**Visit note: university demining group**

The group trains students and enters mine-clearing contests. It needs a wheeled rover that finds metal mock mines, signals each find at once by light and sound, and brings back those lying on the surface. It fits its own computer, radio and mapping software, and students do the repairs beside the field with hand tools. Circuit boards must come out without taking the body apart.

**Volume and price:** two a year. Club money pays, so it must be a cheap product.

**Field work**
- The mock mine is a painted steel cube, 50 mm a side, hollow or solid, up to 1 kg.
- In one pass, search a strip at least 250 mm wide along each side of the machine, for cubes on the ground or under 50 mm of sand.
- Pass over a cube between the wheels without touching it.
- Pick up a cube at least 100 mm ahead of the wheels and carry it on board.
- Drive at 1 m/s, climb 15 degrees and turn on the spot.
- Work for an hour on one battery.

**Limits**
- Parked: 900 mm long, 1,400 mm wide, 500 mm high.
- 22 kg, for two people to carry.
- Whatever reaches out sideways must take a 10 N knock, up or down, at its outer edge.
- Sun, sand and dust, up to 40 °C. It is for fair weather, but may be caught in a light shower.

**Must fit**
- Their 12.8 V, 18 Ah battery, 140 x 105 x 75 mm, lifted out for charging.
- Their single-board computer, with holes on 58 x 49 mm.
- Their 12 V wireless access point, 50 x 30 x 104 mm.
- An emergency stop that cuts power to all drives, with a button for the 22 mm panel hole of IEC 60947-5-1.

**Maker:** a general prototype workshop with welding, machining, printing, sheet work, woodwork and painting. Outside firms do casting, moulding, gears, coatings and circuit boards.

## Design

### What the field asks of the machine

I take 19 kg for the rover and 1 kg for the cube, so a wheel carries 20 × 9.81 / 4 = 49 N on level ground. Without suspension, one wheel may carry half the weight, 98 N. The other cases are the 15-degree ramp, a cube hanging at full reach and the 10 N knock on the search gear.

### Searching beside the wheels, not ahead

A search head on a boom ahead would find mines before the wheels reach them. But a 370 mm disc in front of an 810 mm rover makes 1,180 mm, against 900 allowed, and it fills the space where cubes are picked up.

So one disc stands out on each side, centred 430 mm from the middle. The wheelbase of 580 mm leaves 350 mm between the tyres, and only the disc's inner edge comes in there. Each coil is 327 mm across at its mean, and works by pulse induction. The price is a middle strip of about 530 mm that one pass does not search. Two more passes, each shifted by 300 mm, cover it if the coil finds cubes over its full width.

A beech arm, 28 x 12 mm, carries each disc. A 10 N knock at the outer edge gives 10 × 417 / 564 mm³ = 7 MPa where the brace's screw goes through, which is low for beech, at about 100 MPa.

### Four driven wheels that skid round

A steered axle cannot turn on the spot. Four driven wheels can, and need no steering parts. The cost is scrub, which sets the motor.

| Axis | Needed | Motor, rated / peak | Rest of the path |
|---|---|---|---|
| Wheel, ramp | 20 × 9.81 × sin 15° × 0.115 / 4 = 1.5 N m | 5 / 10 N m | coupling 7.4, peak 14.8 N m |
| Wheel, scrub at a grip of 0.7 | 49 × 0.7 × 0.115 = 3.9 N m | 5 / 10 N m | same |
| Wheel with half the weight | 98 × 0.7 × 0.115 = 7.9 N m, briefly | 5 / 10 N m | same |
| Slew on the ramp | 1.7 kg, all taken at the tip: 1.7 × 9.81 × sin 15° × 0.266 = 1.1 N m | 3 / 7 N m | worm holds it |
| Winch | 10.4 N × 23.9 mm = 0.25 N m | 0.6 / 1.9 N m | 1 mm aramid cord |

At 100 rpm, 230 mm wheels run at 1.2 m/s.

The gearbox shaft should not carry the rover. Each axle has two 6001 bearings in its own housing, and a jaw coupling joins it to the motor. With 98 N acting 31 mm outside the outer bearing, and 69 N of scrub sideways at the tread, the 12 mm axle sees (98 × 31 + 69 × 115) / 170 mm³ = 65 MPa. Its keyway and the sharp corner at its collar raise that, so its fatigue strength has still to be worked out. The inner rings are pressed on against a collar and a spacer tube. The outer rings slide, with 0.3 mm of end float, so neither pressing nor heat loads the balls. A motor, its coupling and its encoder take 170 of the 184 mm from the wall's outer face to the middle, which sets the body's width.

### Lifting the cube

A jointed arm with a gripper would hold 9.8 N × 0.266 m = 2.6 N m at its shoulder, plus its own weight. A fixed jib with a winch needs a tenth of that, and an electromagnet needs no exact aim. I choose the jib, on a 120 mm ball ring.

The line hangs 266 mm from the slew axis, so it reaches 152 mm ahead of the tyres. Turned back, it hangs over an open bin behind a sloping panel. A lift of 298 mm takes a level cube 26 mm over the 272 mm walls. A cube hanging by a corner has only about 7 mm, an estimate still to be tested.

The worm gearmotor turns the table through a pin in a radial slot, so the ring alone centres the crane. A lug and a post stop it at 171 degrees each way, and Hall switches act before that.

The drum's barrel is 44 mm across and 18 mm long. It takes 3.3 turns of the 3.8 mm line in one layer, 16.3 mm wide. The line is a cord with the magnet's two leads round it, and a slip ring in the drum's bore keeps the leads from twisting.

### Wood near a metal detector

At two a year no mould or die pays. Folded aluminium would put a large metal sheet 80 mm from each coil. Laser-cut plywood avoids that, costs little, and students can cut a new panel.

| Pieces | Material | Process and what it asks |
|---|---|---|
| Body, bin, box, crane, drum, discs | plywood 3, 4 and 6 mm | laser, paint; flat shapes, tabs with 0.4 mm play |
| Disc arms | beech | saw, drill |
| Arm braces | aluminium 5052-H32 | laser, one fold |
| Motor mounts | aluminium 6063-T6 box, 80 x 40 x 3 | saw; both walls machined in one set-up, to line up motor and bearings |
| Housings, spacers, hubs, caps | aluminium 6061-T6 | turn; broach the keyed hubs |
| Axles | stainless 303 | turn, mill keyways |
| Servo sleeves | aluminium 6061-T6 tube | saw |
| Magnet hood | ASA | print |
| Switch plate | acrylic 3 mm | laser |
| Controller and detector boards | FR4 | outside board maker |

Motors, wheels, ball ring, servo, slip ring, magnet, beacon, siren, wheel drivers, relay and fans are bought.

### Power, stop and moving leads

Each wheel driver channel is limited to 16 A. With slew and winch the motor rail can take 4 × 16 + 1.6 + 2 = 68 A for a moment, within the battery's 80 A peak; the 40 A main fuse opens if that lasts. The stop button drops a relay that feeds all six drives. The magnet stays on for up to 3 minutes, so a stop does not make it let go of the cube at once.

The crane's harness runs under the bin floor and up the mast. It lies loose, and an elastic cord draws its slack back. Two filtered fans blow air past drivers and motors to openings in the nose.

### Building it and opening it again

Motors go onto the floor first, then ribs, chassis walls, axles and end faces. The deck is built up aside with slew, bin and box, and comes off again by eight screws once its leads are pulled. The crane, board trays, battery, lid, wheels and discs follow.

The battery lifts through a 172 x 115 mm hatch under the lid. Detector boards and wheel drivers sit on three trays that drop out through the floor. The inertial module is screwed to the left detector's tray, under the board; glued to the floor, it would come out only with the deck off. Whether its compass works so near the detector is to be tested. The controller and computer lie under the lid, and the access point is on the bin's rear wall.

New wheel bearings need a press, which students don't have beside the field. So each rover comes with a spare axle, its bearings and housing fitted in the workshop; the parts list doesn't have it yet. With the wheel off, four flange screws and the coupling's two set screws are all that has to be undone to change it.

### Does it meet the note?

| Target | Verdict |
|---|---|
| 900 x 1,400 x 500 mm | met: 810 x 1,230 x 445 |
| 22 kg | met by estimate: 19 kg; to be weighed again with brakes and a wider body |
| Strips of 250 mm | to be tested; the coil is 327 mm across, but weaker toward its edge |
| Cube under 50 mm of sand | to be tested; its top is then 133 mm below the coil |
| Pass over a 50 mm cube | met on firm, level ground: 59.8 mm, and 52.8 with the tread bands sunk in; missed where the wheels sink 10 mm |
| Reach 100 mm ahead | met: 152 mm |
| Lift 1 kg | winch met; magnet to be tested, about 19 N estimated on a painted rim against 9.8 N |
| 1 m/s, 15 degrees | met on firm ground: 1.2 m/s; 1.5 of 5 N m; loose sand to be tested |
| Turn on the spot | met by torque up to a grip of 0.7; sand to be tested |
| One hour | to be tested; allows 18 A on average, while all wheels at rated torque take 33 A |
| 10 N knock | arm holds; that the brace does too isn't shown, and its bending at the screw holes has to be worked out; the disc's cable ties to be tested |
| 40 °C, sun, sand, dust | to be tested; plain nylon ties turn brittle in sun, so UV-stabilised ones must replace them |
| Light shower | to be tested; vents and lead holes are open, and need rain hoods first |
| Light and sound | beacon and siren are fitted; that they follow a find at once isn't shown, and the delay has to be measured |
| Emergency stop | met: all six drives lose power; the button has a 22.3 mm hole |
| Battery, computer, radio | met: a 172 x 115 mm hatch for 140 x 105; holes on 58 x 49 mm; a place for 50 x 30 x 104 mm |
| Hand-tool repair | partly missed: the main boards and the inertial module come out by screws, and a spare axle saves the press, but the deck must come off to reach an encoder, a Hall switch or the slew's angle sensor, until service openings are added for them |
| Cheap | not costed; parts and hours must be added up before release |

One weak spot stays open: nothing measures motor temperature, only current. Each wheel motor needs a temperature sensor that the controller reads.

### A stopped rover can still roll or drop its cube

The model that follows has none of these changes yet. All of them hold up its release.

There is no holding brake: after a stop, only gear friction holds the rover on a slope and the cube on its line. The wheel motors need brakes that grip without power, and the body must be wider to take them, as only 14 mm are left between an encoder and the middle. The winch and the magnet must hold without power too, the magnet's size to be tested; a taller one needs a higher jib.

Plugs with the same pin-out, such as left and right, can be exchanged, and the rover then steers the wrong way. They need different keys at both ends of each lead. The two wheel drivers are bought with the same socket, so how to key these has to be worked out.

For sand, the axles must sit lower in the walls by the depth the wheels sink, still to be measured; on firm ground the coils then ride higher.

design.py (build123d, millimetres) builds the pieces and their assembly, and ends with product, the parts list, where each made piece names the folder of its shop programs. Its other words: bodies: what moves as one, the first standing still; joins: how the copies of a body hold; joints: a tree, each at 0 in the pose drawn; after: joints that move first; holds_by: the pair that keeps a setting, or hand, or load; stops: copies that meet at the end of a range; couples: gears, screws, belts and cables; rolls: how it runs on the floor; cables: drawn only; order: each copy with the way it comes from, and how far; show: about six seconds of the product at work; slack: loose by nature, but captive; along: threaded on before the wire is fixed; yearly: how many are made in a year; spec: the ratings, loads, sizes and flows of such a product; drives: what moves each axis; tools: tool points with their payload. Part 1 of 4:

FILE: design.py
"""Mine detection rover: a laser-cut plywood body on four driven wheels, two search coils and a crane with a magnet.

The front faces -y, the rover's left is +x. Panels are drawn flat, as they lie on the laser.
"""

import math

from build123d import *


# Sheet, tabs and T-slots
T, THIN = 6, 4
PLAY, FIT = 0.4, 0.2  # in laser-cut wood, and on machined, printed or bought pieces
TAB = 30
CORNER_R = 2
M3_HOLE, M4_HOLE, M5_HOLE = 3.4, 4.5, 5.5
T_SLOT_DEPTH, T_NUT_IN = 28, 10
NUTS = {3: (5.5, 2.4), 4: (7, 3.2)}  # ISO 4032: across flats, height
LOCK_NUTS = {3: 4, 4: 5}  # ISO 10511: height
T_NUTS = {3: (4.5, 11), 4: (5.5, 15)}  # barrel, flange
T_NUT_L, T_NUT_T, RIVET_NUT_D, RIVET_NUT_L = 5, 1, 6, 10
WIDE_WASHERS, WASHER = {4: (12, 4.3, 1), 5: (15, 5.3, 1.2)}, (7, 3.2, 0.5)  # ISO 7093 and ISO 7089 M3
PITCH = {2.5: 0.45, 3: 0.5, 4: 0.7, 5: 0.8, 6: 0.75, 22: 1.5}
TIE_W, TIE_T, TIE_HOLE, TIE_HEAD = 3, 1, 5, 5
TIE_OFF = 1.7  # from a hole's centre to the strap that pulls on its rim
LEAD_IN = 0.5

# Chassis
WIDTH, LENGTH = 384, 676
CLEARANCE, BAY_H = 63, 81
FLOOR_Z = CLEARANCE + T
DECK_Z = FLOOR_Z + BAY_H + T
MID_Y = LENGTH / 2
WALL_X = 181
WALL_IN, WALL_OUT = WALL_X - T / 2, WALL_X + T / 2
WALL_TABS = (MID_Y - 140, MID_Y + 140)
WALL_SCREWS = (MID_Y - 237, MID_Y - 70, MID_Y + 70, MID_Y + 237)
END_TAB, END_TAB_Z = 18, 112
EYE_D, EYE_X, EYE_Z = 23, 24, 124
SMILE_X, SMILE_Z, SMILE_W = 54, (106, 88), 4.5  # the last is the width of the slit
NOSE_TIE_X, NOSE_TIE_Y, NOSE_TIE_Z = 126, 13, (96, 128)
RIBS_Y, RIB_TAB_X = (190, 455), 110
RIB_WINDOWS, RIB_WINDOW = (-105, 0, 105), (80, 50)
HATCH = (-10, 162, 462, 577)  # x from, x to, y from, y to
TRAY, TRAY_WAY, TRAY_HOLES = (144, 134), (100, 90), (120, 110)  # the lower boards come out through the floor
TRAY_T, M3_SINK = 3, 6.72  # thin trays and sunk heads, ISO 10642, leave 60 to pass over a mock mine
LEAD_WAY, LEAD_WAY_D, PLUG_WAY = (150, 320), 16, 14  # the coils' plugs pass the deck's grommets and the bin floor's notches
DRAIN, DRAIN_D = (150, 420), 8

# Housing: slope, bin and electronics box
SIDE_X = 172
SIDE_IN, SIDE_OUT = SIDE_X - T / 2, SIDE_X + T / 2
INNER_W = 2 * SIDE_IN - 2 * PLAY
NOSE_Y, NOSE_H, CREST_Y, REAR_Y, SIDE_H = 154, 14, 245, 630, 116
SLOPE = math.degrees(math.atan2(SIDE_H - NOSE_H, CREST_Y - NOSE_Y))
SLOPE_L = math.hypot(SIDE_H - NOSE_H, CREST_Y - NOSE_Y)
SIDE_TABS, SIDE_SCREWS = (236, 374, 604), (294, 520)
VENT_Y, VENT_PITCH, VENTS, VENT_H, VENT = 512, 34, 4, 77, (10, 36)
STAR_Y, STAR_H, STAR_R, STAR_POINTS = 364, 68, (18, 12.5), 9
SLEEVE_Y, SLEEVE_H, SLEEVE_HOLE = 279, 11, 7
BULKHEAD_Y, BACK_Y, BACK_H = 448, 625, 110
CROSS_TAB_X, CROSS_SCREW_X = 60, 120
BIN_H, BIN_FRONT_Y, BEARER_Y = 18, 206, 430
GUSSET_X, GUSSET_W, GUSSET_END_Y, GUSSET_TAB_Y = 156, 28, 250, 225
DUCT_W, SILL = 24, 7  # the crane's harness runs under the bin, and over a sill that keeps water out of the box
RETRACTOR_X, DUCT_H = 100, (SILL + BIN_H) / 2
LID_W, LID_Z = 2 * SIDE_IN - 1, DECK_Z + SIDE_H
BOX_FRONT_Y, LID_LIP = BULKHEAD_Y - T / 2, 8  # the lid overhangs the bulkhead, for a grip
PIVOT_IN, LID_OPEN = 10, 100
PIVOT_Y, PIVOT_Z = REAR_Y - PIVOT_IN, LID_Z - PIVOT_IN
EAR_X, EAR_L, EAR_R, EAR_TAB_Y, EAR_H = 160, 160, 9, -15, 14
EAR_NOTCH = (17, 18)
STAY_HOLE, STAY_ANCHOR = (-150, 2), (163, 98)  # the lid's cord, in the ear and in the bulkhead
CATCH, STRIKE, CATCH_X = (44, 14, 14), (30, 14, 1), -70
CORNER_TIE_X, CORNER_TIE_H = 158, 73
CORD_X, CORD_H, CORD_HOLE = -45, 80, 8
GROMMET_WALL, GROMMET_LIP = 1.5, 1
SADDLE, SADDLE_WAY, SADDLE_H, LID_SADDLES_Y = (20, 12, 9), (12, 6), 34, (520, 572)

# Wheel drives; stations along an axle count outward from the chassis wall
AXLE_Z, FRONT_Y, WHEELBASE, TRACK = 115, 48, 580, 490
MOUNT_H, MOUNT_W, MOUNT_L, MOUNT_T = 80, 40, 60, 3  # stock box section
MOUNT_AT = -T - MOUNT_W
MOUNT_BOLT_Y, KEY_WAY_D = 18, 8.5
GEARBOX_D, GEARBOX_L, CAN_D, CAN_L = 42, 50, 42, 60  # size 775 motor on a 42 mm planetary gearbox
MOTOR_PILOT, MOTOR_PCD, MOTOR_SHAFT_D, MOTOR_SHAFT_L = 25, 35, 10, 21
TAIL_D, TAIL_L, TERMINAL_X, ENCODER_D, ENCODER_L = 16, 4, 17, 26, 14
MOTOR_KEY_W, MOTOR_KEY_L, MOTOR_KEYWAY = 3, 14, 6.4  # DIN 6885 3 x 3
COUPLING_D, COUPLING_L, COUPLING_HUB_L, SPIDER_W, SPIDER_BORE = 30, 35, 11, 10, 10  # jaw coupling of size 14; each shaft ends flush with its hub, 13 from the other
COUPLING_AT = MOUNT_AT + MOTOR_SHAFT_L - COUPLING_HUB_L
SET_SCREW_IN, SET_SCREW_L = 5, 6
AXLE_D, AXLE_SLIP_D, AXLE_SEAT_D, AXLE_RELIEF_D, COLLAR_D, COLLAR_L = 12, 11.96, 12.01, 11.9, 16, 5  # bearing seats k6
BEARING_D, BEARING_W, BEARING_SPLIT = 28, 8, 17.1  # 6001-2RS
BEARING_SEAT, BEARING_AT, BEARING_SPAN = 28.01, 2, 32  # H7: the outer rings slide in
SPACER_BORE, SPACER_L, END_FLOAT = 12.2, BEARING_SPAN - 2 * BEARING_W, 0.3  # a tube between the inner rings takes the press, and the housing's shoulders stand closer than it is long
CLIP_D, CLIP_T, CLIP_GROOVE = 11.5, 1, 1.1  # DIN 471 12 x 1
HOUSING_D, HOUSING_BORE, HOUSING_HOLE = 36, 24.5, 36.8
PILOT_D, PILOT_L, SKIRT_BORE = 35.95, T + MOUNT_T + 2, 31.5  # the pilot passes the wall and centres in the motor mount, round the coupling
SKIRT_L = PILOT_L + BEARING_AT
HOUSING_L = SKIRT_L + BEARING_SPAN
SKIRT_HOLE_Z = PILOT_L + COUPLING_AT + COUPLING_L - SET_SCREW_IN
FLANGE_D, FLANGE_T, FLANGE_PCD = 60, 5, 48
AXLE_AT = COUPLING_AT + COUPLING_L - COUPLING_HUB_L
CLIP_Z = BEARING_AT - AXLE_AT
COLLAR_Z = CLIP_Z + BEARING_SPAN
HUB_AT = AXLE_AT + COLLAR_Z + COLLAR_L
HUB_D, HUB_L, HUB_FLANGE_D, HUB_FLANGE_T, SPIGOT_D, WHEEL_PCD = 28, 40, 64, 10, 22, 50
AXLE_L = COLLAR_Z + COLLAR_L + HUB_L - 1
KEY_W, KEY_L, KEY_DEPTH, KEY_IN, HUB_KEYWAY = 4, 20, 2.5, 3, 7.8  # DIN 6885 A 4 x 4 x 20
KEY_Z = COLLAR_Z + COLLAR_L + KEY_IN + KEY_L / 2
COUPLING_KEY_L = 10  # DIN 6885 B 4 x 4 x 10
KEY_TOP, MOTOR_KEY_TOP = AXLE_D / 2 - KEY_DEPTH + KEY_W, MOTOR_KEYWAY - FIT
END_THREAD, END_DRILL = 15, 19
CAP_D, CAP_L, CAP_BORE, CAP_SINK = 20, 13, 10, 6
WHEEL_AT = TRACK / 2 - WALL_OUT
TYRE_R, TYRE_W, SHOULDER_R, RIM_R, RIM_W, WEB_T = 108, 76, 22, 76, 66, 6
HUB_FACE = WHEEL_AT - WEB_T / 2 - HUB_AT
GROOVES, GROOVE_W = (-13, -4.5, 4.5, 13), 2
BANDS, HOSE_D, HOSE_BORE, HOSE_END_R = 16, 7, 4, 80
LACE_W, RING_WIRE = 2.4, 3
OUTER_RING, INNER_RING = (27, 13.5), (-21, 18)  # from the wheel's middle, radius

# Search coils; a disc's own x points to the chassis
DISC_D, DISC_X, DISC_Y = 370, 430, 358
LACING_R, LACING_HOLE, LACING_PAIRS = (153, 174), 8, 12
COIL_R, COIL_W, COIL_D = sum(LACING_R) / 2, 6, 4
ARM_W, ARM_T, ARM_IN_X, ARM_OVER = 28, 12, 110, 20
ARM_BOLTS_X = (125, 160)
PAD_W, PAD_L = 50, 120
DISC_Z = FLOOR_Z + ARM_T + T + THIN
BAR_TIE_X, BAR_TIE_Y, VEE_L, VEE_ANGLE = 84, 30, 54, 33
BRACE_LEG, BRACE_W, BRACE_T, BRACE_R, BRACE_HOLE = 22, 20, 2, 2, 14
COIL_LEAD_D, LAY = 1.2, 30  # twisted leads make one turn in that length
COIL_PLUG, COIL_PLUG_AT = (8, 18, 6), (257, 323)  # under the disc

# Slew
SLEW_Y = 47
SLEW_ANGLE = 4
BASE_D, BASE_BORE, TABLE_D = 124, 84, 140
RING_D, RING_SPLIT, RING_BORE, RACE_H, RING_H = 120, 96, 70, 11, 14
OUTER_BOLT_R, OUTER_BOLT_ANGLES, INNER_BOLT_R, INNER_BOLT_ANGLE = 54, (30, 150, 210, 330), 41, 15
TABLE_Z = DECK_Z + THIN + RING_H + THIN + T
SPACER_Z = TABLE_Z - T - THIN  # the spacer lifts the stays' heads clear of the outer race
TABLE_HOLES, TABLE_HOLE_R = 12, 54
WORM_BOX, WORM_AXIS_IN, WORM_CAN = (40, 58, 30), 20, (31, 57)
WORM_BOLTS = [(x, y) for x in (-14, 14) for y in (-10, 32)]
SLEW_SHAFT_D, SLEW_SHAFT_L, SLEW_KEY_W, SLEW_KEYWAY, SLEW_WAY_D = 8, 22, 3, 5.4, 14  # DIN 6885 3 x 3
SLEW_HUB_D, SLEW_HUB_L, SLEW_FLANGE_D, SLEW_FLANGE_T, SLEW_HUB_Z = 20, 18, 60, 6, TABLE_Z - T - 2
HUB_SCREW_Z = -(SLEW_HUB_L + SLEW_FLANGE_T) / 2
PIN_D, PIN_L, PIN_HOLE, PIN_R, PIN_FLOAT = 5, 14, 4.98, 24, 2  # a pin in a radial slot turns the table, so that the ring alone centres it
ANGLE_SENSOR_D, ANGLE_SENSOR_L = 20, 8
STOP_R, LUG_W, LUG_ANGLE, POST_D, POST_L, POST_ANGLE = 65, 12, 225, 8, 17, 45  # the spacer's lug meets a post at either end of the slew
LIMIT_ASIDE, LIMIT_D, LIMIT_L, LIMIT_GAP, LIMIT_MAGNET = 11, 6, 22, 2, (4, 3)
BASE_EAR_W = 18

# Crane; heights count from the turntable, and the jib points to the crane's -x
GAP = 34
PLATE_OUT = GAP / 2 + T
MAST_W, MAST_TAB, WAIST_Z, HEAD_X, HEAD_R = 39, 30, 70, 42, 12
JIB_Z, JIB_H, JIB_L = 244, 32, 264
KNEE_Z, KNEE_X = 82, -140
TIP_NOTCH = (5, 3)
WINDOWS = ([(-116, 217), (-74, 217), (-13, 158), (-13, 102)], [(-55, 217), (-38, 217), (0, 176), (0, 161)], [(-27, 217), (1, 217), (1, 186)])
WINDOW_R = 3
JIB_WEB_Z, MAST_WEB_X, LONG_TAB, SHORT_TAB, SHOULDER = 232, 9, 36, 18, 2
LONG_WEBS = ((-150, JIB_WEB_Z, 0), (-76, JIB_WEB_Z, 0), (MAST_WEB_X, 56, 90))
SHORT_WEBS = ((MAST_WEB_X, 136, 90), (MAST_WEB_X, 208, 90))
CRANE_BOLTS = ((-126, JIB_WEB_Z), (-100, JIB_WEB_Z), (-52, JIB_WEB_Z), (MAST_WEB_X, 182), (MAST_WEB_X, 154), (MAST_WEB_X, 101))
STAY_X, STAY_Z, STAY_D, STAY_ANGLE = 9, 82, 3, 30
HARNESS_AT, HARNESS_HOLE, MAST_SADDLE_Z = (-3, 24), 13, 60
DRUM_X, DRUM_Z, DRUM_D, BARREL_D, DRUM_PCD = -238, 228, 60, 44, 22
SLIP_RING, SLIP_SHAFT, SLIP_SLEEVE = (12.5, 13), (5, 8), (10, 12)  # diameter and length; a capsule slip ring lies in the drum's bore, and a hose on its shaft is tied to the wrap, which keeps it from turning
DRUM_BORE = SLIP_RING[0] + FIT
LEAD_SLOT, LEAD_SLOT_R = 4.5, 5  # the leads pass from the bore to the barrel
CORES, ANCHOR_R, ANCHOR_HOLE = 3, 16, 2  # the cord is knotted outside the flange
WOUND, DEAD = 360, 225  # degrees of line on the barrel as drawn, and at the least
SLOT_ANGLE = 180 - WOUND
SERVO, SERVO_OFFSET, SERVO_NECK, SERVO_EAR_T, SERVO_EAR_L, SERVO_HOLES = (40, 20, 36), 10, 6, 2.5, 54, (48, 10)  # standard servo case
HORN_D, HORN_T, HORN_GAP, SPLINE_D, SPLINE_IN = 30, 6, 1.5, 6, 4
SLEEVE_D = 5
SERVO_TOP = SERVO_EAR_T + SERVO_NECK
DRUM_Y = -PLATE_OUT - SERVO_TOP - HORN_GAP - HORN_T
BARREL_L = CORES * T
LINE_Y = DRUM_Y - BARREL_L / 2
LEAD_D, HOIST_CORD_D = 1.4, 1  # the magnet's two leads are twisted round a straight aramid cord, which carries the load
LINE_D = HOIST_CORD_D + 2 * LEAD_D
WIND_R = (BARREL_D + LINE_D) / 2
FLANGE_Y = DRUM_Y - BARREL_L - T
STRIP_X, STRIP_W, STRIP_REAR, STRIP_L = -198, 16, 50, 92
STRIP_HOLES_Y, STRIP_TIE_Y = (PLATE_OUT + TIE_OFF, 0, -PLATE_OUT - TIE_OFF), 42
TONGUE_W, TONGUE_L, TONGUE_TAPER, LEAD_HOLE_Y, LEAD_TIE_Y = 11, 30, 10, -56, -68
CRANE_PLUG, CRANE_PLUG_AT = (8, 14, 18), (-22, 0, 187)

# Magnet and mock mine
MAGNET_D, MAGNET_H, MAGNET_AT = 25, 20, (-272, -102)
HOOD_D, HOOD_T, HOOD_LIP, NECK_D, NECK_H, NECK_BORE = 30, 3, 2, (16, 12), 7, 8.2
EYELET_D, EYELET_H, HOOD_LEAD_R, HOOD_LEAD_HOLE = 2, 27, 10, 3
MINE, MINE_T, MINE_R, MINE_OFF = 50, 4, 4, (-17, -21)
TAPE_D, TAPE_L, TAPE_Z = 5.6, 5, 337
LINE_BELOW, TAPE_BELOW = 22, 7  # the line swings about a point under the drum's rim, and its second tape comes up to this far below that
LIFT = 298  # a mine that hangs tilted by a corner then clears the bin's wall by 7, and the hood the drum by 7; a solid cube has 26 and 11

# Lid fittings
BEACON_Y, DOME_D, DOME_H, DOME_T = 560, 100, 88, 2
PLINTH, BEACON_RIM, COLLAR_H = (76, 84, 13), (100, 104, 14), 22
BEACON_H = PLINTH[2] + BEACON_RIM[2] + COLLAR_H
BEACON_PCD = 56
BEACON_BOSS, BEACON_BOSS_ANGLE = (9, 2), 243
LAMP_D, LAMP_Z, LAMPS = 56, 40, 10
SWITCH_Y, SWITCH_WAY, SWITCH_HOLE, PLATE_R, PLATE_TEETH, PLATE_T = 468, 18, 6.2, (18, 14.5), 8, 3

# Electrics; places are (x, y) on the floor or deck, and (x, height above the deck) on the back wall
STANDOFF_H, PCB_T = 12, 1.6
CONTROLLER, CONTROLLER_AT, CONTROLLER_HOLES = (140, 90), (-90, 503), (130, 80)
DETECTOR, DETECTOR_AT, DETECTOR_HOLES = (80, 60), (95, 270), (70, 50)
DRIVER, DRIVER_AT, DRIVER_HOLES, DRIVER_PITCH = (43, 65), (-100, 525), (35, 57), 48  # two on one tray, for the right and the left wheels
DRIVER_TERMINALS, DRIVER_TERMINALS_Y, DRIVER_SOCKET, DRIVER_SOCKET_Y = (32, 11, 14), -18, (15, 6, 8), 27
COMPUTER, COMPUTER_AT, COMPUTER_HOLES = (85, 56), (-50, 581), (58, 49)  # Raspberry Pi hole pattern; 65 are free before its sockets
BATTERY_PLUG, BATTERY_PLUG_X = (11, 21, 14), -45  # XT90
BATTERY, BATTERY_AT, STRAP_Y, STRAP_W, STRAP_T = (140, 105, 75), (87, 519.5), 25, 20, 1.5
LOOP_X, LOOP_W, LOOP_H = 10, 25, 25  # the battery's lifting loop stands above the hatch
CONVERTER, CONVERTER_AT, CONVERTER_HOLES = (32, 40, 18), (-130, 58), 48  # on the back wall
BRAKE, BRAKE_AT, BRAKE_HOLES = (16, 28, 14), (-92, 58), 38  # on the back wall
FUSE, FUSE_AT, FUSE_HOLES = (56, 34, 28), (96, 598), 68
MOTOR_FUSE, MOTOR_FUSE_AT, MOTOR_FUSE_HOLES = (34, 50, 26), (-7, 548), 62  # on the floor
DRIVER_PLUG, DRIVER_PLUG_X, DRIVER_PLUGS_Y = (28, 15, 8), -18, (468, 485, 502)  # right motors, supply, left motors; on the floor
RELAY, RELAY_AT, RELAY_TAB = (32, 32, 30), (20, 600), 23
IMU, IMU_AT, IMU_HOLES = (26, 20, 4), DETECTOR_AT, 38  # on the left detector's tray, under the board
FAN, FAN_T, FAN_X, FAN_HOLES, GUARD_T = 70, 15, 75, 61.5, 1.5  # they blow filtered air in, past drivers and motors, and it leaves by the nose and the box's vents
FILTER_D, FILTER_WALL, MAT_T, GRILLE_BARS = 70, 2, 6, 3  # outside the rear face
GRILLE, GRILLE_PITCH = (44, 60, 66, 66, 60, 44), 10  # lengths of the slots
SIREN_D, SIREN_L, SIREN_AT, SIREN_HOLES = 40, 28, (25, 75), 50
STOP_AT, STOP_HOLE, STOP_L = (132, 72), 22.3, 42  # 22 mm panel hole of IEC 60947-5-1
EAR_T = 3
RADIO, RADIO_X, RADIO_HOLES_H = (44, 30, 101), 138, (60, 100)
RADIO_PORT, RADIO_PORT_H, RADIO_SPACER = (32, 18), 40, (7, M3_HOLE, 9)  # takes an angled RJ45 and an angled DC plug side by side
SENSOR, SENSOR_AT = (14, 32, 1.6), (184, 540)
# Sockets on the controller: place from the board's centre, ways
SOCKETS = {
    "supply": (52, 36, 2), "motor rail": (36, 36, 2), "stop": (22, 38.8, 2), "relay": (12, 38, 3), "converter": (2, 38, 2),
    "siren": (-8, 38, 2), "beacon": (-18, 38, 2), "fan": (-28, 38, 2), "radio": (-38, 38, 2),
    "left driver": (58, 22, 5), "right encoder": (58, 13, 4), "left encoder": (58, 4, 4), "left detector": (58, -5, 4), "slew angle": (58, -14, 3), "slew": (58, -23, 2),
    "first limit": (44, 13, 3), "second limit": (44, 4, 3),
    "right detector": (-58, 9, 4), "right sensor": (-58, 20, 3), "left sensor": (48, -38, 3), "crane": (30, -38, 5), "right driver": (2, -38, 5),
}
NANO_AT = (-8, -4)
DETECTOR_SOCKETS = {"link": (0, 24, 4), "coil": (0, -24, 2)}

# Spiral wraps
WRAP_D, WRAP_W, WRAP_T, WRAP_PITCH = 14, 7, 1.2, 22
WRAP_FROM, WRAP_TO = (500, 218), (333, 173)  # (y, z) on the right wall
CURL_R, CURL_W, CURL_PITCH = 5.6, 5.4, 8
DECK_CURL = [(-134, 146, 163), (-124, 123, 163), (-102, 107, 163), (-79, 106, 171), (-58, 115, 185), (-36, 119, 197), (-21, 112, 205), (-18, 99, 208)]
CURL_Z = JIB_Z + THIN - CURL_R - WRAP_T / 2
DRUM_CURL = [*[(STRIP_X, y, CURL_Z) for y in (-62, -67, -72)], (STRIP_X - 4, -82, 235), (STRIP_X - 18, -87, 227), (DRUM_X + 8, -88, 227), *[(DRUM_X, y, DRUM_Z) for y in (-79, -75, -71, -67)]]
DRUM_CURL_PITCH = 11
MAST_CURL, MAST_CURL_PITCH = [(-2, 0, 101), (-7, 0, 140), (-21, 0, 176)], 26

BASE = (Align.CENTER, Align.CENTER, Align.MIN)
TOP = (Align.CENTER, Align.CENTER, Align.MAX)
FOOT = (Align.CENTER, Align.MIN)
SIDES = (-1, 1)


def polar(radius, angle):
    return radius * math.cos(math.radians(angle)), radius * math.sin(math.radians(angle))


def both(x, ys):
    """Points at -x and +x for each y."""
    return [(side * x, y) for side in SIDES for y in ys]


def grid(at, pitch):
    """The four corners of a hole pattern."""
    return [(at[0] + i * pitch[0] / 2, at[1] + j * pitch[1] / 2) for i in SIDES for j in SIDES]


def ring(pcd, count=4, start=45):
    return [polar(pcd / 2, start + k * 360 / count) for k in range(count)]


AXLES_Y = (FRONT_Y, FRONT_Y + WHEELBASE)
DETECTORS_AT = both(DETECTOR_AT[0], [DETECTOR_AT[1]])
MOUNT_BOLTS = both(WALL_IN - MOUNT_W / 2, [y + side * MOUNT_BOLT_Y for y in AXLES_Y for side in SIDES])
TRAYS_AT = [*DETECTORS_AT, DRIVER_AT]
TRAY_BOLTS = [p for at in TRAYS_AT for p in grid(at, TRAY_HOLES)]
TRAY_SINKS = grid((0, 0), TRAY_HOLES) + grid((0, 0), DETECTOR_HOLES) + both(IMU_HOLES / 2, [0]) + [p for at in both(DRIVER_PITCH / 2, [0]) for p in grid(at, DRIVER_HOLES)]
DRIVERS_AT = [(DRIVER_AT[0] + side * DRIVER_PITCH / 2, DRIVER_AT[1]) for side in SIDES]
FLOOR_POSTS = [p for at in DETECTORS_AT for p in grid(at, DETECTOR_HOLES)] + [p for at in DRIVERS_AT for p in grid(at, DRIVER_HOLES)]
DECK_POSTS, COMPUTER_POSTS = grid(CONTROLLER_AT, CONTROLLER_HOLES), grid(COMPUTER_AT, COMPUTER_HOLES)
DECK_FIXINGS = [*[(FUSE_AT[0] + side * FUSE_HOLES / 2, FUSE_AT[1]) for side in SIDES], (RELAY_AT[0] + RELAY_TAB, RELAY_AT[1])]
FLOOR_FIXINGS = [(MOTOR_FUSE_AT[0], MOTOR_FUSE_AT[1] + side * MOTOR_FUSE_HOLES / 2) for side in SIDES]
IMU_FIXINGS = [(IMU_AT[0] + side * IMU_HOLES / 2, IMU_AT[1]) for side in SIDES]
SIREN_FIXINGS = [(SIREN_AT[0] + side * SIREN_HOLES / 2, SIREN_AT[1]) for side in SIDES]
WALL_FIXINGS = [(x, h + side * pitch / 2) for (x, h), pitch in ((CONVERTER_AT, CONVERTER_HOLES), (BRAKE_AT, BRAKE_HOLES)) for side in SIDES]
FANS_AT = both(FAN_X, [BAY_H / 2])
FAN_BOLTS = [p for at in FANS_AT for p in grid(at, (FAN_HOLES, FAN_HOLES))]
POST_AT, LIMITS_AT = polar(STOP_R, POST_ANGLE), [polar(STOP_R, POST_ANGLE + side * LIMIT_ASIDE) for side in SIDES]
OUTER_BOLTS = [polar(OUTER_BOLT_R, a) for a in OUTER_BOLT_ANGLES]
INNER_BOLTS = ring(2 * INNER_BOLT_R, start=INNER_BOLT_ANGLE)
SERVO_AT = (DRUM_X + SERVO_OFFSET, DRUM_Z)
SERVO_BOLTS = grid(SERVO_AT, SERVO_HOLES)
ARM_NUTS, ARM_BRACE = [(DISC_X - x, 0) for x in ARM_BOLTS_X], (DISC_X - WALL_OUT - BRACE_HOLE, 0)
NOSE_TIES = [(-1, NOSE_TIE_Z[0]), (-1, NOSE_TIE_Z[1]), (1, NOSE_TIE_Z[0])]


# Features of the panels, drawn into the open sketch
def holes(points, d):
    with Locations(*points):
        Circle(d / 2, mode=Mode.SUBTRACT)


def tabs(points, length=TAB, angle=0):
    """Tabs that stand one sheet proud of the edge that the points lie on."""
    with Locations(*points):
        Rectangle(length, 2 * T, rotation=angle)


def slots(points, length=TAB, angle=0):
    with Locations(*points):
        Rectangle(length + PLAY, T + PLAY, rotation=angle, mode=Mode.SUBTRACT)


def notches(points, width, height):
    with Locations(*points):
        Rectangle(width, 2 * height, mode=Mode.SUBTRACT)


def t_slots(points, angle=0):
    """A slot for an M4 screw that enters the edge, crossed by a pocket for its nut."""
    flats, height = NUTS[4]
    with Locations(*[Pos(p) * Rot(Z=angle) for p in points]):
        Rectangle(M4_HOLE, T_SLOT_DEPTH, align=FOOT, mode=Mode.SUBTRACT)
        with Locations((0, T_NUT_IN)):
            Rectangle(flats + PLAY, height + PLAY, align=FOOT, mode=Mode.SUBTRACT)


def cog(radii, teeth):
    """The outline of a wheel with blunt teeth."""
    step = 360 / teeth
    return [polar(r, (k + part) * step) for k in range(teeth) for r, part in ((radii[1], -0.35), (radii[0], -0.12), (radii[0], 0.12), (radii[1], 0.35))]


def drilled(points, z, d, depth):
    """Holes from height z; a negative depth goes down."""
    with Locations(*[(x, y, z) for x, y in points]):
        Cylinder(d / 2, abs(depth), align=BASE if depth > 0 else TOP, mode=Mode.SUBTRACT)


def round_edges(part, d, heights):
    """The circular edges of that diameter at those heights."""
    return [e for e in part.edges().filter_by(GeomType.CIRCLE) if abs(2 * e.radius - d) < 0.01 and any(abs(e.arc_center.Z - z) < 0.01 for z in heights)]


# Chassis
def make_floor():
    with BuildPart() as floor:
        with BuildSketch():
            RectangleRounded(WIDTH, LENGTH, CORNER_R, align=FOOT)
            slots(both(WALL_X, WALL_TABS), angle=90)
            slots(both(RIB_TAB_X, RIBS_Y))
            holes(both(WALL_X, WALL_SCREWS) + MOUNT_BOLTS + [(side * x, DISC_Y) for side in SIDES for x in ARM_BOLTS_X], M4_HOLE)
            holes(TRAY_BOLTS + FLOOR_FIXINGS, T_NUTS[3][0])
            holes(both(WALL_OUT + COUPLING_AT + SET_SCREW_IN, AXLES_Y), KEY_WAY_D)
            holes(both(DRAIN[0], DRAIN[1:]), DRAIN_D)
            with Locations(*TRAYS_AT):
                RectangleRounded(*TRAY_WAY, CORNER_R, mode=Mode.SUBTRACT)
            with Locations(*grid(BATTERY_AT, (BATTERY[0] + THIN, 2 * STRAP_Y))):
                Rectangle(T, STRAP_W + 2, mode=Mode.SUBTRACT)
        extrude(amount=T)
    return floor.part


def make_board_tray():  # takes a detector board or both wheel drivers
    with BuildPart() as tray:
        with BuildSketch():
            RectangleRounded(*TRAY, T)
        extrude(amount=TRAY_T)
        with Locations(*[Pos(p) * Rot(X=180) for p in TRAY_SINKS]):
            CounterSinkHole(M3_HOLE / 2, M3_SINK / 2, counter_sink_angle=90)
    return tray.part


def make_deck():
    x0, x1, y0, y1 = HATCH
    with BuildPart() as deck:
        with BuildSketch():
            RectangleRounded(WIDTH, LENGTH, CORNER_R, align=FOOT)
            slots(both(WALL_X, (*WALL_TABS, MID_Y)) + both(SIDE_X, SIDE_TABS) + both(GUSSET_X, [GUSSET_TAB_Y]), angle=90)
            slots(both(CROSS_TAB_X, (BEARER_Y, BULKHEAD_Y, BACK_Y)))
            holes(both(WALL_X, WALL_SCREWS) + both(SIDE_X, SIDE_SCREWS) + both(CROSS_SCREW_X, (BULKHEAD_Y, BACK_Y)), M4_HOLE)
            holes(both(LEAD_WAY[0], LEAD_WAY[1:]), LEAD_WAY_D)
            holes(DECK_POSTS + COMPUTER_POSTS, M3_HOLE)
            holes(DECK_FIXINGS, T_NUTS[3][0])
            with Locations(((x0 + x1) / 2, (y0 + y1) / 2)):
                RectangleRounded(x1 - x0, y1 - y0, T, mode=Mode.SUBTRACT)
            with Locations((0, SLEW_Y)):
                holes([(0, 0)], SLEW_WAY_D)
                holes(OUTER_BOLTS + WORM_BOLTS, M4_HOLE)
                holes([POST_AT], M5_HOLE)
                holes(LIMITS_AT, LIMIT_D + PLAY)
        extrude(amount=T)
    return deck.part


def make_chassis_wall():
    with BuildPart() as wall:
        with BuildSketch():
            with Locations((MID_Y, 0)):
                Rectangle(LENGTH - 2 * T, BAY_H, align=FOOT)
            tabs([(y, 0) for y in WALL_TABS] + [(y, BAY_H) for y in (*WALL_TABS, MID_Y)])
            tabs([(y, END_TAB_Z - FLOOR_Z) for y in (T, LENGTH - T)], END_TAB, 90)
            t_slots([(y, 0) for y in WALL_SCREWS])
            t_slots([(y, BAY_H) for y in WALL_SCREWS], 180)
            notches([(DISC_Y, 0)], ARM_W + 2 * PLAY, ARM_T + T_NUT_T + PLAY)
            holes([(DISC_Y, ARM_T + BRACE_HOLE)], T_NUTS[4][0])
            holes([(NOSE_TIE_Y, z - FLOOR_Z) for z in NOSE_TIE_Z], TIE_HOLE)
            with Locations(*[(y, AXLE_Z - FLOOR_Z) for y in AXLES_Y]):
                holes([(0, 0)], HOUSING_HOLE)
                holes(ring(FLANGE_PCD), M4_HOLE)
        extrude(amount=T)
    return wall.part


def end_face():
    with BuildSketch() as face:
        Rectangle(WIDTH, BAY_H, align=FOOT)
        slots(both(WALL_X, [END_TAB_Z - FLOOR_Z]), END_TAB, 90)
    return face.sketch


def make_front_face():
    with BuildPart() as face:
        with BuildSketch():
            add(end_face())
            holes(both(EYE_X, [EYE_Z - FLOOR_Z]), EYE_D)
            with BuildLine(mode=Mode.PRIVATE):
                smile = ThreePointArc(*[(k * SMILE_X, SMILE_Z[k == 0] - FLOOR_Z) for k in (-1, 0, 1)])
            SlotArc(smile, SMILE_W, mode=Mode.SUBTRACT)
            holes([(side * NOSE_TIE_X, z - FLOOR_Z) for side, z in NOSE_TIES], TIE_HOLE)
        extrude(amount=T)
    return face.part


def make_rear_face():
    with BuildPart() as face:
        with BuildSketch():
            add(end_face())
            for k, length in enumerate(GRILLE):
                with Locations(*[(x, z + (k - (len(GRILLE) - 1) / 2) * GRILLE_PITCH) for x, z in FANS_AT]):
                    SlotOverall(length, T, mode=Mode.SUBTRACT)
            holes(FAN_BOLTS, M3_HOLE)
        extrude(amount=T)
    return face.part


def make_rib():
    with BuildPart() as rib:
        with BuildSketch():
            Rectangle(2 * WALL_IN - PLAY, BAY_H, align=FOOT)
            tabs(both(RIB_TAB_X, [0]))
            with Locations(*[(x, BAY_H / 2) for x in RIB_WINDOWS]):
                RectangleRounded(*RIB_WINDOW, 2 * T, mode=Mode.SUBTRACT)
        extrude(amount=T)
    return rib.part


# Housing
def make_side_wall():
    with BuildPart() as wall:
        with BuildSketch():
            Polygon((NOSE_Y, 0), (REAR_Y, 0), (REAR_Y, SIDE_H), (CREST_Y, SIDE_H), (NOSE_Y, NOSE_H), align=None)
            tabs([(y, 0) for y in SIDE_TABS])
            t_slots([(y, 0) for y in SIDE_SCREWS])
            with Locations(*[(VENT_Y + k * VENT_PITCH, VENT_H) for k in range(VENTS)]):
                Rectangle(*VENT, mode=Mode.SUBTRACT)
            with Locations((STAR_Y, STAR_H)):
                Polygon(*cog(STAR_R, STAR_POINTS), align=None, mode=Mode.SUBTRACT)
            holes([(SLEEVE_Y, SLEEVE_H)], SLEEVE_HOLE)
            holes([(PIVOT_Y, PIVOT_Z - DECK_Z)], M4_HOLE)
        extrude(amount=T)
    return wall.part


def make_slope():
    with BuildPart() as slope:
        with BuildSketch():
            Rectangle(INNER_W, SLOPE_L, align=FOOT)
        extrude(amount=T)
    return slope.part


def make_gusset():  # carries the slope and the front of the bin floor
    run = 1 / math.tan(math.radians(SLOPE))
    foot = NOSE_Y - NOSE_H * run + T / math.sin(math.radians(SLOPE))
    under = lambda height: foot + height * run
    top = SIDE_H - 2 * T
    with BuildPart() as gusset:
        with BuildSketch():
            Polygon((under(BIN_H), 0), (GUSSET_END_Y, 0), (GUSSET_END_Y, BIN_H), (under(BIN_H) + GUSSET_W, BIN_H),
                    (under(top) + T, top - (GUSSET_W - T) / run), (under(top) + T, top), (under(top), top), (under(BIN_H), BIN_H), align=None)
            tabs([(GUSSET_TAB_Y, 0)])
        extrude(amount=T)
    return gusset.part


def make_bearer():
    with BuildPart() as bearer:
        with BuildSketch():
            Rectangle(INNER_W, BIN_H, align=FOOT)
            notches([(0, BIN_H)], DUCT_W, BIN_H - SILL)
            holes([(RETRACTOR_X, DUCT_H)], M3_HOLE)
            tabs(both(CROSS_TAB_X, [0]))
        extrude(amount=T)
    return bearer.part


def make_bin_floor():
    with BuildPart() as floor:
        with BuildSketch():
            Rectangle(INNER_W, BOX_FRONT_Y - BIN_FRONT_Y - PLAY, align=FOOT)
            with Locations(*both(INNER_W / 2, [STAR_Y - BIN_FRONT_Y])):
                SlotOverall(2 * PLUG_WAY, PLUG_WAY, mode=Mode.SUBTRACT)  # for the coils' leads; the bin drains off its front edge, under the slope
        extrude(amount=T)
    return floor.part


def cross_wall(height):
    with BuildSketch() as wall:
        Rectangle(INNER_W + PLAY, height, align=FOOT)
        tabs(both(CROSS_TAB_X, [0]))
        t_slots(both(CROSS_SCREW_X, [0]))
    return wall.sketch


def make_bulkhead():
    with BuildPart() as wall:
        with BuildSketch():
            add(cross_wall(SIDE_H))
            with Locations((0, DUCT_H)):
                RectangleRounded(DUCT_W, BIN_H - SILL, CORNER_R, mode=Mode.SUBTRACT)
            holes([STAY_ANCHOR, (RETRACTOR_X, DUCT_H), *[(RADIO_X, h) for h in RADIO_HOLES_H]], M3_HOLE)
            with Locations((RADIO_X, RADIO_PORT_H)):
                RectangleRounded(*RADIO_PORT, CORNER_R, mode=Mode.SUBTRACT)
        extrude(amount=T)
    return wall.part


def make_back_wall():
    with BuildPart() as wall:
        with BuildSketch():
            add(cross_wall(BACK_H))
            notches(both(SIDE_IN, [BACK_H]), 2 * EAR_NOTCH[0], EAR_NOTCH[1])
            holes(both(CORNER_TIE_X, [CORNER_TIE_H]), TIE_HOLE)
            holes(SIREN_FIXINGS + WALL_FIXINGS, M3_HOLE)
            holes([STOP_AT], STOP_HOLE)
            holes([(CORD_X, CORD_H)], CORD_HOLE)
            with Locations(SIREN_AT):
                holes([(0, 0), *ring(SIREN_D / 2, 6, 30)], T)
        extrude(amount=T)
    return wall.part


def make_lid():
    with BuildPart() as lid:
        with BuildSketch():
            with Locations((0, REAR_Y)):
                Rectangle(LID_W, REAR_Y - BOX_FRONT_Y + LID_LIP, align=(Align.CENTER, Align.MAX))
            slots(both(EAR_X, [PIVOT_Y + EAR_TAB_Y]), angle=90)
            holes([(0, SWITCH_Y)], SWITCH_WAY)
            with Locations((0, BEACON_Y)):
                holes(ring(BEACON_PCD, 3, 90), M4_HOLE)
        extrude(amount=T)
    return lid.part


def make_lid_ear():
    with BuildPart() as ear:
        with BuildSketch():
            Circle(EAR_R)
            Polygon((-EAR_L, PIVOT_IN), (-EAR_L, PIVOT_IN - EAR_H), (0, -EAR_R), (EAR_R, 0), (EAR_R, PIVOT_IN), align=None)
            tabs([(EAR_TAB_Y, PIVOT_IN)])
            holes([(0, 0), STAY_HOLE], M4_HOLE)
        extrude(amount=T)
    return ear.part


def make_switch_plate():
    with BuildPart() as plate:
        with BuildSketch():
            Polygon(*cog(PLATE_R, PLATE_TEETH), align=None)
            holes([(0, 0)], SWITCH_HOLE)
        extrude(amount=PLATE_T)
    return plate.part


# Wheel drive
def make_motor_mount():
    rise = MOUNT_H / 2 - (AXLE_Z - FLOOR_Z)
    with BuildPart() as mount:
        with BuildSketch(Plane.YZ):
            with Locations((rise, MOUNT_W / 2)):
                Rectangle(MOUNT_H, MOUNT_W)
                Rectangle(MOUNT_H - 2 * MOUNT_T, MOUNT_W - 2 * MOUNT_T, mode=Mode.SUBTRACT)
        extrude(amount=MOUNT_L / 2, both=True)
        drilled([(0, 0)], 0, MOTOR_PILOT, MOUNT_T)
        drilled(ring(MOTOR_PCD, start=0), 0, M4_HOLE, MOUNT_T)
        drilled([(0, 0)], MOUNT_W, HOUSING_D, -MOUNT_T)
        drilled(ring(MOTOR_PCD, start=0), MOUNT_W, KEY_WAY_D, -MOUNT_T)
        drilled(ring(FLANGE_PCD), MOUNT_W, RIVET_NUT_D, -MOUNT_T)
        with BuildSketch(Plane.XZ.offset(MOUNT_H / 2 - rise)):
            with Locations(*both(MOUNT_BOLT_Y, [MOUNT_W / 2])):
                Circle(RIVET_NUT_D / 2)
            with Locations((0, COUPLING_AT + SET_SCREW_IN - MOUNT_AT)):
                Circle(KEY_WAY_D / 2)  # the coupling's set screw is reached through the floor
        extrude(amount=-MOUNT_T, mode=Mode.SUBTRACT)
    return mount.part


def make_bearing_housing():
    with BuildPart() as housing:
        Cylinder(PILOT_D / 2, PILOT_L, align=BASE)
        with Locations((0, 0, PILOT_L)):
            Cylinder(HOUSING_D / 2, HOUSING_L - PILOT_L, align=BASE)
            Cylinder(FLANGE_D / 2, FLANGE_T, align=BASE)
        drilled([(0, 0)], 0, HOUSING_BORE, HOUSING_L)
        drilled([(0, 0)], 0, SKIRT_BORE, SKIRT_L)
        drilled([(0, 0)], SKIRT_L, BEARING_SEAT, BEARING_W + END_FLOAT)
        drilled([(0, 0)], HOUSING_L, BEARING_SEAT, -BEARING_W)
        drilled(ring(FLANGE_PCD), PILOT_L, M4_HOLE, FLANGE_T)
        chamfer(round_edges(housing, BEARING_SEAT, (SKIRT_L, HOUSING_L)) + round_edges(housing, PILOT_D, [0]) + round_edges(housing, HOUSING_D, [HOUSING_L])
                + round_edges(housing, FLANGE_D, (PILOT_L, PILOT_L + FLANGE_T)), LEAD_IN)
        with Locations(Plane.XZ * Pos(0, SKIRT_HOLE_Z)):
            Cylinder(M4_HOLE / 2, PILOT_D, align=BASE, mode=Mode.SUBTRACT)  # for the set screw of the coupling's outer hub
    return housing.part


def make_bearing_spacer():
    with BuildPart() as spacer:
        Cylinder(COLLAR_D / 2, SPACER_L, align=BASE)
        Hole(SPACER_BORE / 2)
        chamfer(round_edges(spacer, COLLAR_D, (0, SPACER_L)) + round_edges(spacer, SPACER_BORE, (0, SPACER_L)), LEAD_IN / 2)
    return spacer.part


def make_axle():
    with BuildPart() as axle:
        Cylinder(AXLE_SLIP_D / 2, AXLE_L, align=BASE)
        with Locations((0, 0, CLIP_Z)):
            Cylinder(AXLE_SEAT_D / 2, BEARING_SPAN, align=BASE)
        for z, d, length in ((CLIP_Z - CLIP_GROOVE, CLIP_D, CLIP_GROOVE), (CLIP_Z + BEARING_W, AXLE_RELIEF_D, SPACER_L)):
            with Locations((0, 0, z)):
                Cylinder(AXLE_D, length, align=BASE, mode=Mode.SUBTRACT)
                Cylinder(d / 2, length, align=BASE)
        with Locations((0, 0, COLLAR_Z)):
            Cylinder(COLLAR_D / 2, COLLAR_L, align=BASE)
        chamfer(round_edges(axle, AXLE_SLIP_D, (0, AXLE_L)), LEAD_IN)
        with BuildSketch(Plane.XZ.offset(KEY_DEPTH - AXLE_D / 2)):
            SlotCenterToCenter(2 * COUPLING_KEY_L, KEY_W, rotation=90)
            with Locations((0, KEY_Z)):
                SlotOverall(KEY_L, KEY_W, rotation=90)
        extrude(amount=-AXLE_D, mode=Mode.SUBTRACT)
        drilled([(0, 0)], AXLE_L, 5, -END_THREAD)
        drilled([(0, 0)], AXLE_L, 5 - PITCH[5], -END_DRILL)
    return axle.part


def make_wheel_hub():
    with BuildPart() as hub:
        Cylinder(HUB_D / 2, HUB_FACE, align=BASE)
        with Locations((0, 0, HUB_FACE)):
            Cylinder(HUB_FLANGE_D / 2, HUB_FLANGE_T, align=TOP)
            Cylinder(SPIGOT_D / 2, HUB_L - HUB_FACE, align=BASE)
        drilled([(0, 0)], 0, AXLE_D, HUB_L)
        chamfer(round_edges(hub, AXLE_D, [0]) + round_edges(hub, HUB_D, [0]) + round_edges(hub, SPIGOT_D, [HUB_L]) + round_edges(hub, HUB_FLANGE_D, (HUB_FACE, HUB_FACE - HUB_FLANGE_T)), LEAD_IN)
        Box(HUB_KEYWAY, KEY_W, HUB_L, align=(Align.MIN, Align.CENTER, Align.MIN), mode=Mode.SUBTRACT)
        drilled(ring(WHEEL_PCD), HUB_FACE, 5, -HUB_FLANGE_T)
    return hub.part


def make_hub_cap():
    with BuildPart() as cap:
        Cylinder(CAP_D / 2, CAP_L, align=BASE)
        chamfer(round_edges(cap, CAP_D, [CAP_L]), 2 * LEAD_IN)
        with Locations((0, 0, CAP_L)):
            CounterBoreHole(M5_HOLE / 2, CAP_BORE / 2, CAP_SINK)
    return cap.part

def make_drive_motor():
    end = -GEARBOX_L - CAN_L
    with BuildPart() as motor:
        Cylinder(GEARBOX_D / 2, GEARBOX_L - 2, align=TOP)
        Cylinder(GEARBOX_D / 2 - 2, GEARBOX_L, align=TOP)
        Cylinder(MOTOR_PILOT / 2 - 0.03, 2, align=BASE)
        with Locations((0, 0, -GEARBOX_L)):
            Cylinder(CAN_D / 2, CAN_L, align=TOP)
        with Locations((0, 0, -GEARBOX_L - 5)):
            Cylinder(CAN_D / 2 + 1, 32, align=TOP)  # flux ring
        with Locations(*[(0, side * CAN_D / 2, end + 13) for side in SIDES]):
            Box(16, 6, 7, mode=Mode.SUBTRACT)  # cooling slots
        with Locations((0, 0, end)):
            Cylinder(TAIL_D / 2, TAIL_L, align=TOP)
            with Locations(*both(TERMINAL_X, [0])):
                Box(0.8, 4.8, 7, align=TOP)
        drilled([(0, 0)], 2, MOTOR_SHAFT_D + 0.06, -16)
        drilled(ring(MOTOR_PCD, start=0), 0, 4, -9)
    return motor.part


def make_drive_shaft():
    with BuildPart() as shaft:
        with Locations((0, 0, MOTOR_SHAFT_L)):
            Cylinder(MOTOR_SHAFT_D / 2, MOTOR_SHAFT_L + 13.9, align=TOP)
            Box(MOTOR_KEY_W - 0.04, MOTOR_KEY_TOP, MOTOR_KEY_L, align=(Align.CENTER, Align.MIN, Align.MAX))  # its key
    return shaft.part


def make_encoder():
    with BuildPart() as encoder:
        Cylinder(ENCODER_D / 2, ENCODER_L, align=TOP)
        drilled([(0, 0)], 0, TAIL_D + FIT / 2, -TAIL_L)
    return encoder.part


def make_coupling():  # its two hubs and the spider are drawn as one
    depth = (COUPLING_L - SPIDER_W) / 2
    with BuildPart() as coupling:
        Cylinder(COUPLING_D / 2, COUPLING_L, align=BASE)
        Hole(SPIDER_BORE / 2)
        with Locations((0, 0, COUPLING_L / 2)):
            with PolarLocations(COUPLING_D / 2, 6):
                Box(2, 3, SPIDER_W, mode=Mode.SUBTRACT)  # the spider's legs between the jaws
        for z, bore, width, top in ((0, MOTOR_SHAFT_D + 0.03, MOTOR_KEY_W, MOTOR_KEYWAY), (COUPLING_L - depth, AXLE_D, KEY_W, HUB_KEYWAY)):
            with BuildSketch(Plane.XY.offset(z)):
                Circle(bore / 2)
                Rectangle(width, top, align=FOOT)
            extrude(amount=depth, mode=Mode.SUBTRACT)
        with BuildSketch(Plane.XZ):
            with Locations((0, SET_SCREW_IN), (0, COUPLING_L - SET_SCREW_IN)):
                Circle(4 / 2)
        extrude(amount=-COUPLING_D, mode=Mode.SUBTRACT)
    return coupling.part


def make_key():
    with BuildPart() as key:
        with BuildSketch():
            SlotOverall(KEY_L, KEY_W)
        extrude(amount=KEY_W)
    return key.part


def make_coupling_key():
    with BuildPart() as key:
        Box(COUPLING_KEY_L, KEY_W, KEY_W, align=(Align.MIN, Align.CENTER, Align.MIN))
    return key.part


def make_clip():
    with BuildPart() as clip:
        with BuildSketch():
            Circle(CLIP_D / 2 + 1.7)
            with Locations(*both(2.4, [CLIP_D / 2 + 1.5])):
                Circle(1.8)  # lugs for the pliers
                Circle(0.85, mode=Mode.SUBTRACT)
            holes([(0, 0)], CLIP_D)
            Rectangle(1.4, CLIP_D, align=FOOT, mode=Mode.SUBTRACT)
        extrude(amount=CLIP_T)
    return clip.part


# Wheel
def make_wheel_centre():
    with BuildPart() as centre:
        Cylinder(RIM_R, RIM_W)
        Cylinder(RIM_R - 3, RIM_W, mode=Mode.SUBTRACT)
        Cylinder(RIM_R - 3, WEB_T)
        with BuildSketch(Plane.XZ):
            foot = HUB_FLANGE_D / 2 + 2
            Polygon((foot, -RIM_W / 4), (RIM_R - 2, -RIM_W / 2), (RIM_R - 2, RIM_W / 2), (foot, RIM_W / 4), align=None)
        blade = extrude(amount=1.5, both=True, mode=Mode.PRIVATE)
        with PolarLocations(0, BANDS, 180 / BANDS):
            add(blade)
        drilled([(0, 0)], WEB_T / 2, SPIGOT_D + FIT, -WEB_T)
        drilled(ring(WHEEL_PCD), WEB_T / 2, M5_HOLE, -WEB_T)
    return centre.part


def make_tyre():
    with BuildPart() as tyre:
        with BuildSketch(Plane.XZ) as section:
            with Locations((RIM_R, 0)):
                Rectangle(TYRE_R - RIM_R, TYRE_W, align=(Align.MIN, Align.CENTER))
            fillet(section.vertices().group_by(Axis.X)[-1], SHOULDER_R)
            chamfer(section.vertices().group_by(Axis.X)[0], 3)
            with Locations(*[(TYRE_R, z) for z in GROOVES]):
                Rectangle(2 * GROOVE_W, GROOVE_W, mode=Mode.SUBTRACT)
        revolve(axis=Axis.Z)
    return tyre.part


def over_tyre(off):
    """The way across the tread at that distance from the rubber, in the plane of the radius (x) and the axle (y)."""
    half, crown = TYRE_W / 2 + off, TYRE_R + off
    with BuildLine() as way:
        FilletPolyline((HOSE_END_R, -half), (crown, -half), (crown, half), (HOSE_END_R, half), radius=SHOULDER_R + off)
    return way.wire()


def make_tread_band():
    way = over_tyre(HOSE_D / 2)
    with BuildPart() as band:
        with BuildSketch(Plane(way @ 0, z_dir=way % 0)):
            Circle(HOSE_D / 2)
            holes([(0, 0)], HOSE_BORE)
        sweep(path=way)
    return band.part


def make_band_tie():  # lacing tape, knotted round a ring at each end; the knots are drawn as eyes
    off = HOSE_D / 2 - math.sqrt(HOSE_BORE**2 - LACE_W**2) / 2 + TIE_T / 2 + 0.05
    eye = RING_WIRE / 2 + 0.1
    with BuildPart() as tie:
        with BuildSketch():
            with BuildLine():
                add(over_tyre(off))
                for (along, radius), side in ((INNER_RING, -1), (OUTER_RING, 1)):
                    wall = side * (TYRE_W / 2 + off)
                    Polyline((HOSE_END_R, wall), (HOSE_END_R - 1, wall), (radius, along))
            trace(line_width=TIE_T)
            with Locations(INNER_RING[::-1], OUTER_RING[::-1]):
                Circle(eye + TIE_T)
                Circle(eye, mode=Mode.SUBTRACT)
        extrude(amount=LACE_W / 2, both=True)
    return tie.part


def make_tie_ring(radius):
    with BuildPart() as tie_ring:
        Torus(radius, RING_WIRE / 2)
    return tie_ring.part


# Search coils
def make_coil_disc():
    with BuildPart() as disc:
        with BuildSketch():
            Circle(DISC_D / 2)
            holes([(0, 0)] + [p for r in LACING_R for p in ring(2 * r, LACING_PAIRS, 0)], LACING_HOLE)
            holes([p for side in SIDES for p in ((BAR_TIE_X, side * BAR_TIE_Y), polar(VEE_L, side * VEE_ANGLE))], TIE_HOLE)
        extrude(amount=THIN)
    return disc.part


def make_disc_pad():  # lifts the disc so that the coil passes over the arm
    with BuildPart() as pad:
        with BuildSketch():
            with Locations((-ARM_OVER, 0)):
                RectangleRounded(PAD_L, PAD_W, T, align=(Align.MIN, Align.CENTER))
            holes([(0, 0)], LACING_HOLE)
        extrude(amount=T)
    return pad.part


def make_disc_arm():
    with BuildPart() as arm:
        with Locations((-ARM_OVER, 0, 0)):
            Box(ARM_OVER + DISC_X - ARM_IN_X, ARM_W, ARM_T, align=(Align.MIN, Align.CENTER, Align.MIN))
        drilled([(0, 0)], 0, LACING_HOLE, ARM_T)
        drilled(ARM_NUTS, 0, T_NUTS[4][0], ARM_T)
        drilled([ARM_BRACE], 0, M4_HOLE, ARM_T)
    return arm.part


def make_arm_brace():
    with BuildPart() as brace:
        with BuildSketch(Plane.XZ) as section:
            Polygon((0, 0), (BRACE_LEG, 0), (BRACE_LEG, BRACE_T), (BRACE_T, BRACE_T), (BRACE_T, BRACE_LEG), (0, BRACE_LEG), align=None)
            fillet(section.vertices().sort_by_distance((BRACE_T, BRACE_T, 0))[0], BRACE_R)
            fillet(section.vertices().sort_by_distance((0, 0, 0))[0], BRACE_R + BRACE_T)
        extrude(amount=BRACE_W / 2, both=True)
        drilled([(BRACE_HOLE, 0)], 0, M4_HOLE, BRACE_T)
        with Locations(Plane.YZ * Pos(0, BRACE_HOLE)):
            Cylinder(M4_HOLE / 2, BRACE_T, align=BASE, mode=Mode.SUBTRACT)
    return brace.part


def make_search_coil():
    with BuildPart() as coil:
        with BuildSketch(Plane.XZ):
            with Locations((COIL_R, 0)):
                RectangleRounded(COIL_W, COIL_D, 1.2)
        revolve(axis=Axis.Z)
    return coil.part


def make_tie(outline, head=None):
    """A cable tie, pulled tight round that outline; a locking head that lies out of sight is left off."""
    with BuildPart() as tie:
        with BuildSketch():
            Polygon(*outline, align=None)
            offset(amount=TIE_T)
            Polygon(*outline, align=None, mode=Mode.SUBTRACT)
        extrude(amount=TIE_W / 2, both=True)
        if head:
            with Locations(head):
                Box(TIE_HEAD, TIE_HEAD, TIE_HEAD)
    return tie.part


# Slew
def make_slew_base():
    with BuildPart() as base:
        with BuildSketch():
            Circle(BASE_D / 2)
            with BuildLine(mode=Mode.PRIVATE):
                ear = CenterArc((0, 0), STOP_R, POST_ANGLE - LIMIT_ASIDE, 2 * LIMIT_ASIDE)
            SlotArc(ear, BASE_EAR_W)
            holes([(0, 0)], BASE_BORE)
            holes(OUTER_BOLTS, M4_HOLE)
            holes([POST_AT], M5_HOLE)
            holes(LIMITS_AT, LIMIT_D + PLAY)
        extrude(amount=THIN)
    return base.part


def make_slew_spacer():
    with BuildPart() as spacer:
        with BuildSketch():
            Circle(RING_SPLIT / 2)
            Rectangle(TABLE_D / 2, LUG_W, rotation=LUG_ANGLE, align=(Align.MIN, Align.CENTER))
            holes([(0, 0)], RING_BORE)
            holes(INNER_BOLTS, M4_HOLE)
            holes([polar(STOP_R, LUG_ANGLE)], LIMIT_MAGNET[0] + FIT)
        extrude(amount=THIN)
    return spacer.part


def make_turntable():
    with BuildPart() as table:
        with BuildSketch():
            Circle(TABLE_D / 2)
            holes(ring(2 * TABLE_HOLE_R, TABLE_HOLES, 0) + INNER_BOLTS, M4_HOLE)
            with Locations((PIN_R, 0)):
                SlotCenterToCenter(2 * PIN_FLOAT, PIN_D + FIT, mode=Mode.SUBTRACT)
            slots([(0, side * (GAP + T) / 2) for side in SIDES], MAST_TAB)
        extrude(amount=T)
    return table.part


def make_slew_hub():
    with BuildPart() as hub:
        Cylinder(SLEW_HUB_D / 2, SLEW_HUB_L, align=TOP)
        Cylinder(SLEW_FLANGE_D / 2, SLEW_FLANGE_T, align=TOP)
        drilled([(0, 0)], 0, SLEW_SHAFT_D, -SLEW_HUB_L)
        chamfer(round_edges(hub, SLEW_SHAFT_D, [-SLEW_HUB_L]) + round_edges(hub, SLEW_HUB_D, [-SLEW_HUB_L]) + round_edges(hub, SLEW_FLANGE_D, (0, -SLEW_FLANGE_T)), LEAD_IN)
        Box(SLEW_KEYWAY, SLEW_KEY_W, SLEW_HUB_L, align=(Align.MIN, Align.CENTER, Align.MAX), mode=Mode.SUBTRACT)
        drilled([(PIN_R, 0)], 0, PIN_HOLE, -SLEW_FLANGE_T)
        with Locations(Plane.YZ * Pos(0, HUB_SCREW_Z)):
            Cylinder(4 / 2, SLEW_HUB_D, align=TOP, mode=Mode.SUBTRACT)
    return hub.part


def make_outer_race():
    with BuildPart() as race:
        Cylinder(RING_D / 2, RACE_H, align=BASE)
        drilled([(0, 0)], 0, RING_SPLIT, RACE_H)
        chamfer(round_edges(race, RING_D, (0, RACE_H)), 1)
        drilled(OUTER_BOLTS, 0, 4, RACE_H)
    return race.part


def make_inner_race():
    with BuildPart() as race:
        Cylinder(RING_SPLIT / 2 - 0.05, RACE_H, align=TOP)
        drilled([(0, 0)], 0, RING_BORE, -RACE_H)
        drilled(INNER_BOLTS, 0, 4, -RACE_H)
    return race.part


def make_slew_motor():
    width, length, height = WORM_BOX
    with BuildPart() as motor:
        with BuildSketch():
            with Locations((0, -WORM_AXIS_IN)):
                RectangleRounded(width, length, 5, align=FOOT)
        extrude(amount=-height)
        with BuildSketch(Plane.XZ.offset(WORM_AXIS_IN - length)):
            with Locations((0, -height / 2 - 1)):
                Circle(WORM_CAN[0] / 2)
        extrude(amount=-WORM_CAN[1])
        drilled([(0, 0)], 0, SLEW_SHAFT_D + 0.03, -20)
        drilled([(0, 0)], -10, 2 * SLEW_SHAFT_D + 0.2, -10)
        drilled(WORM_BOLTS, 0, 4, -9)
    return motor.part


def make_slew_shaft():
    with BuildPart() as shaft:
        with Locations((0, 0, SLEW_SHAFT_L)):
            Cylinder(SLEW_SHAFT_D / 2 - 0.02, SLEW_SHAFT_L + 19.9, align=TOP)
            Box(SLEW_KEYWAY - FIT, SLEW_KEY_W - 0.04, 14, align=(Align.MIN, Align.CENTER, Align.MAX))
        with Locations((0, 0, -15)):
            Cylinder(SLEW_SHAFT_D, 9.8)  # its wheel in the gearbox
    return shaft.part
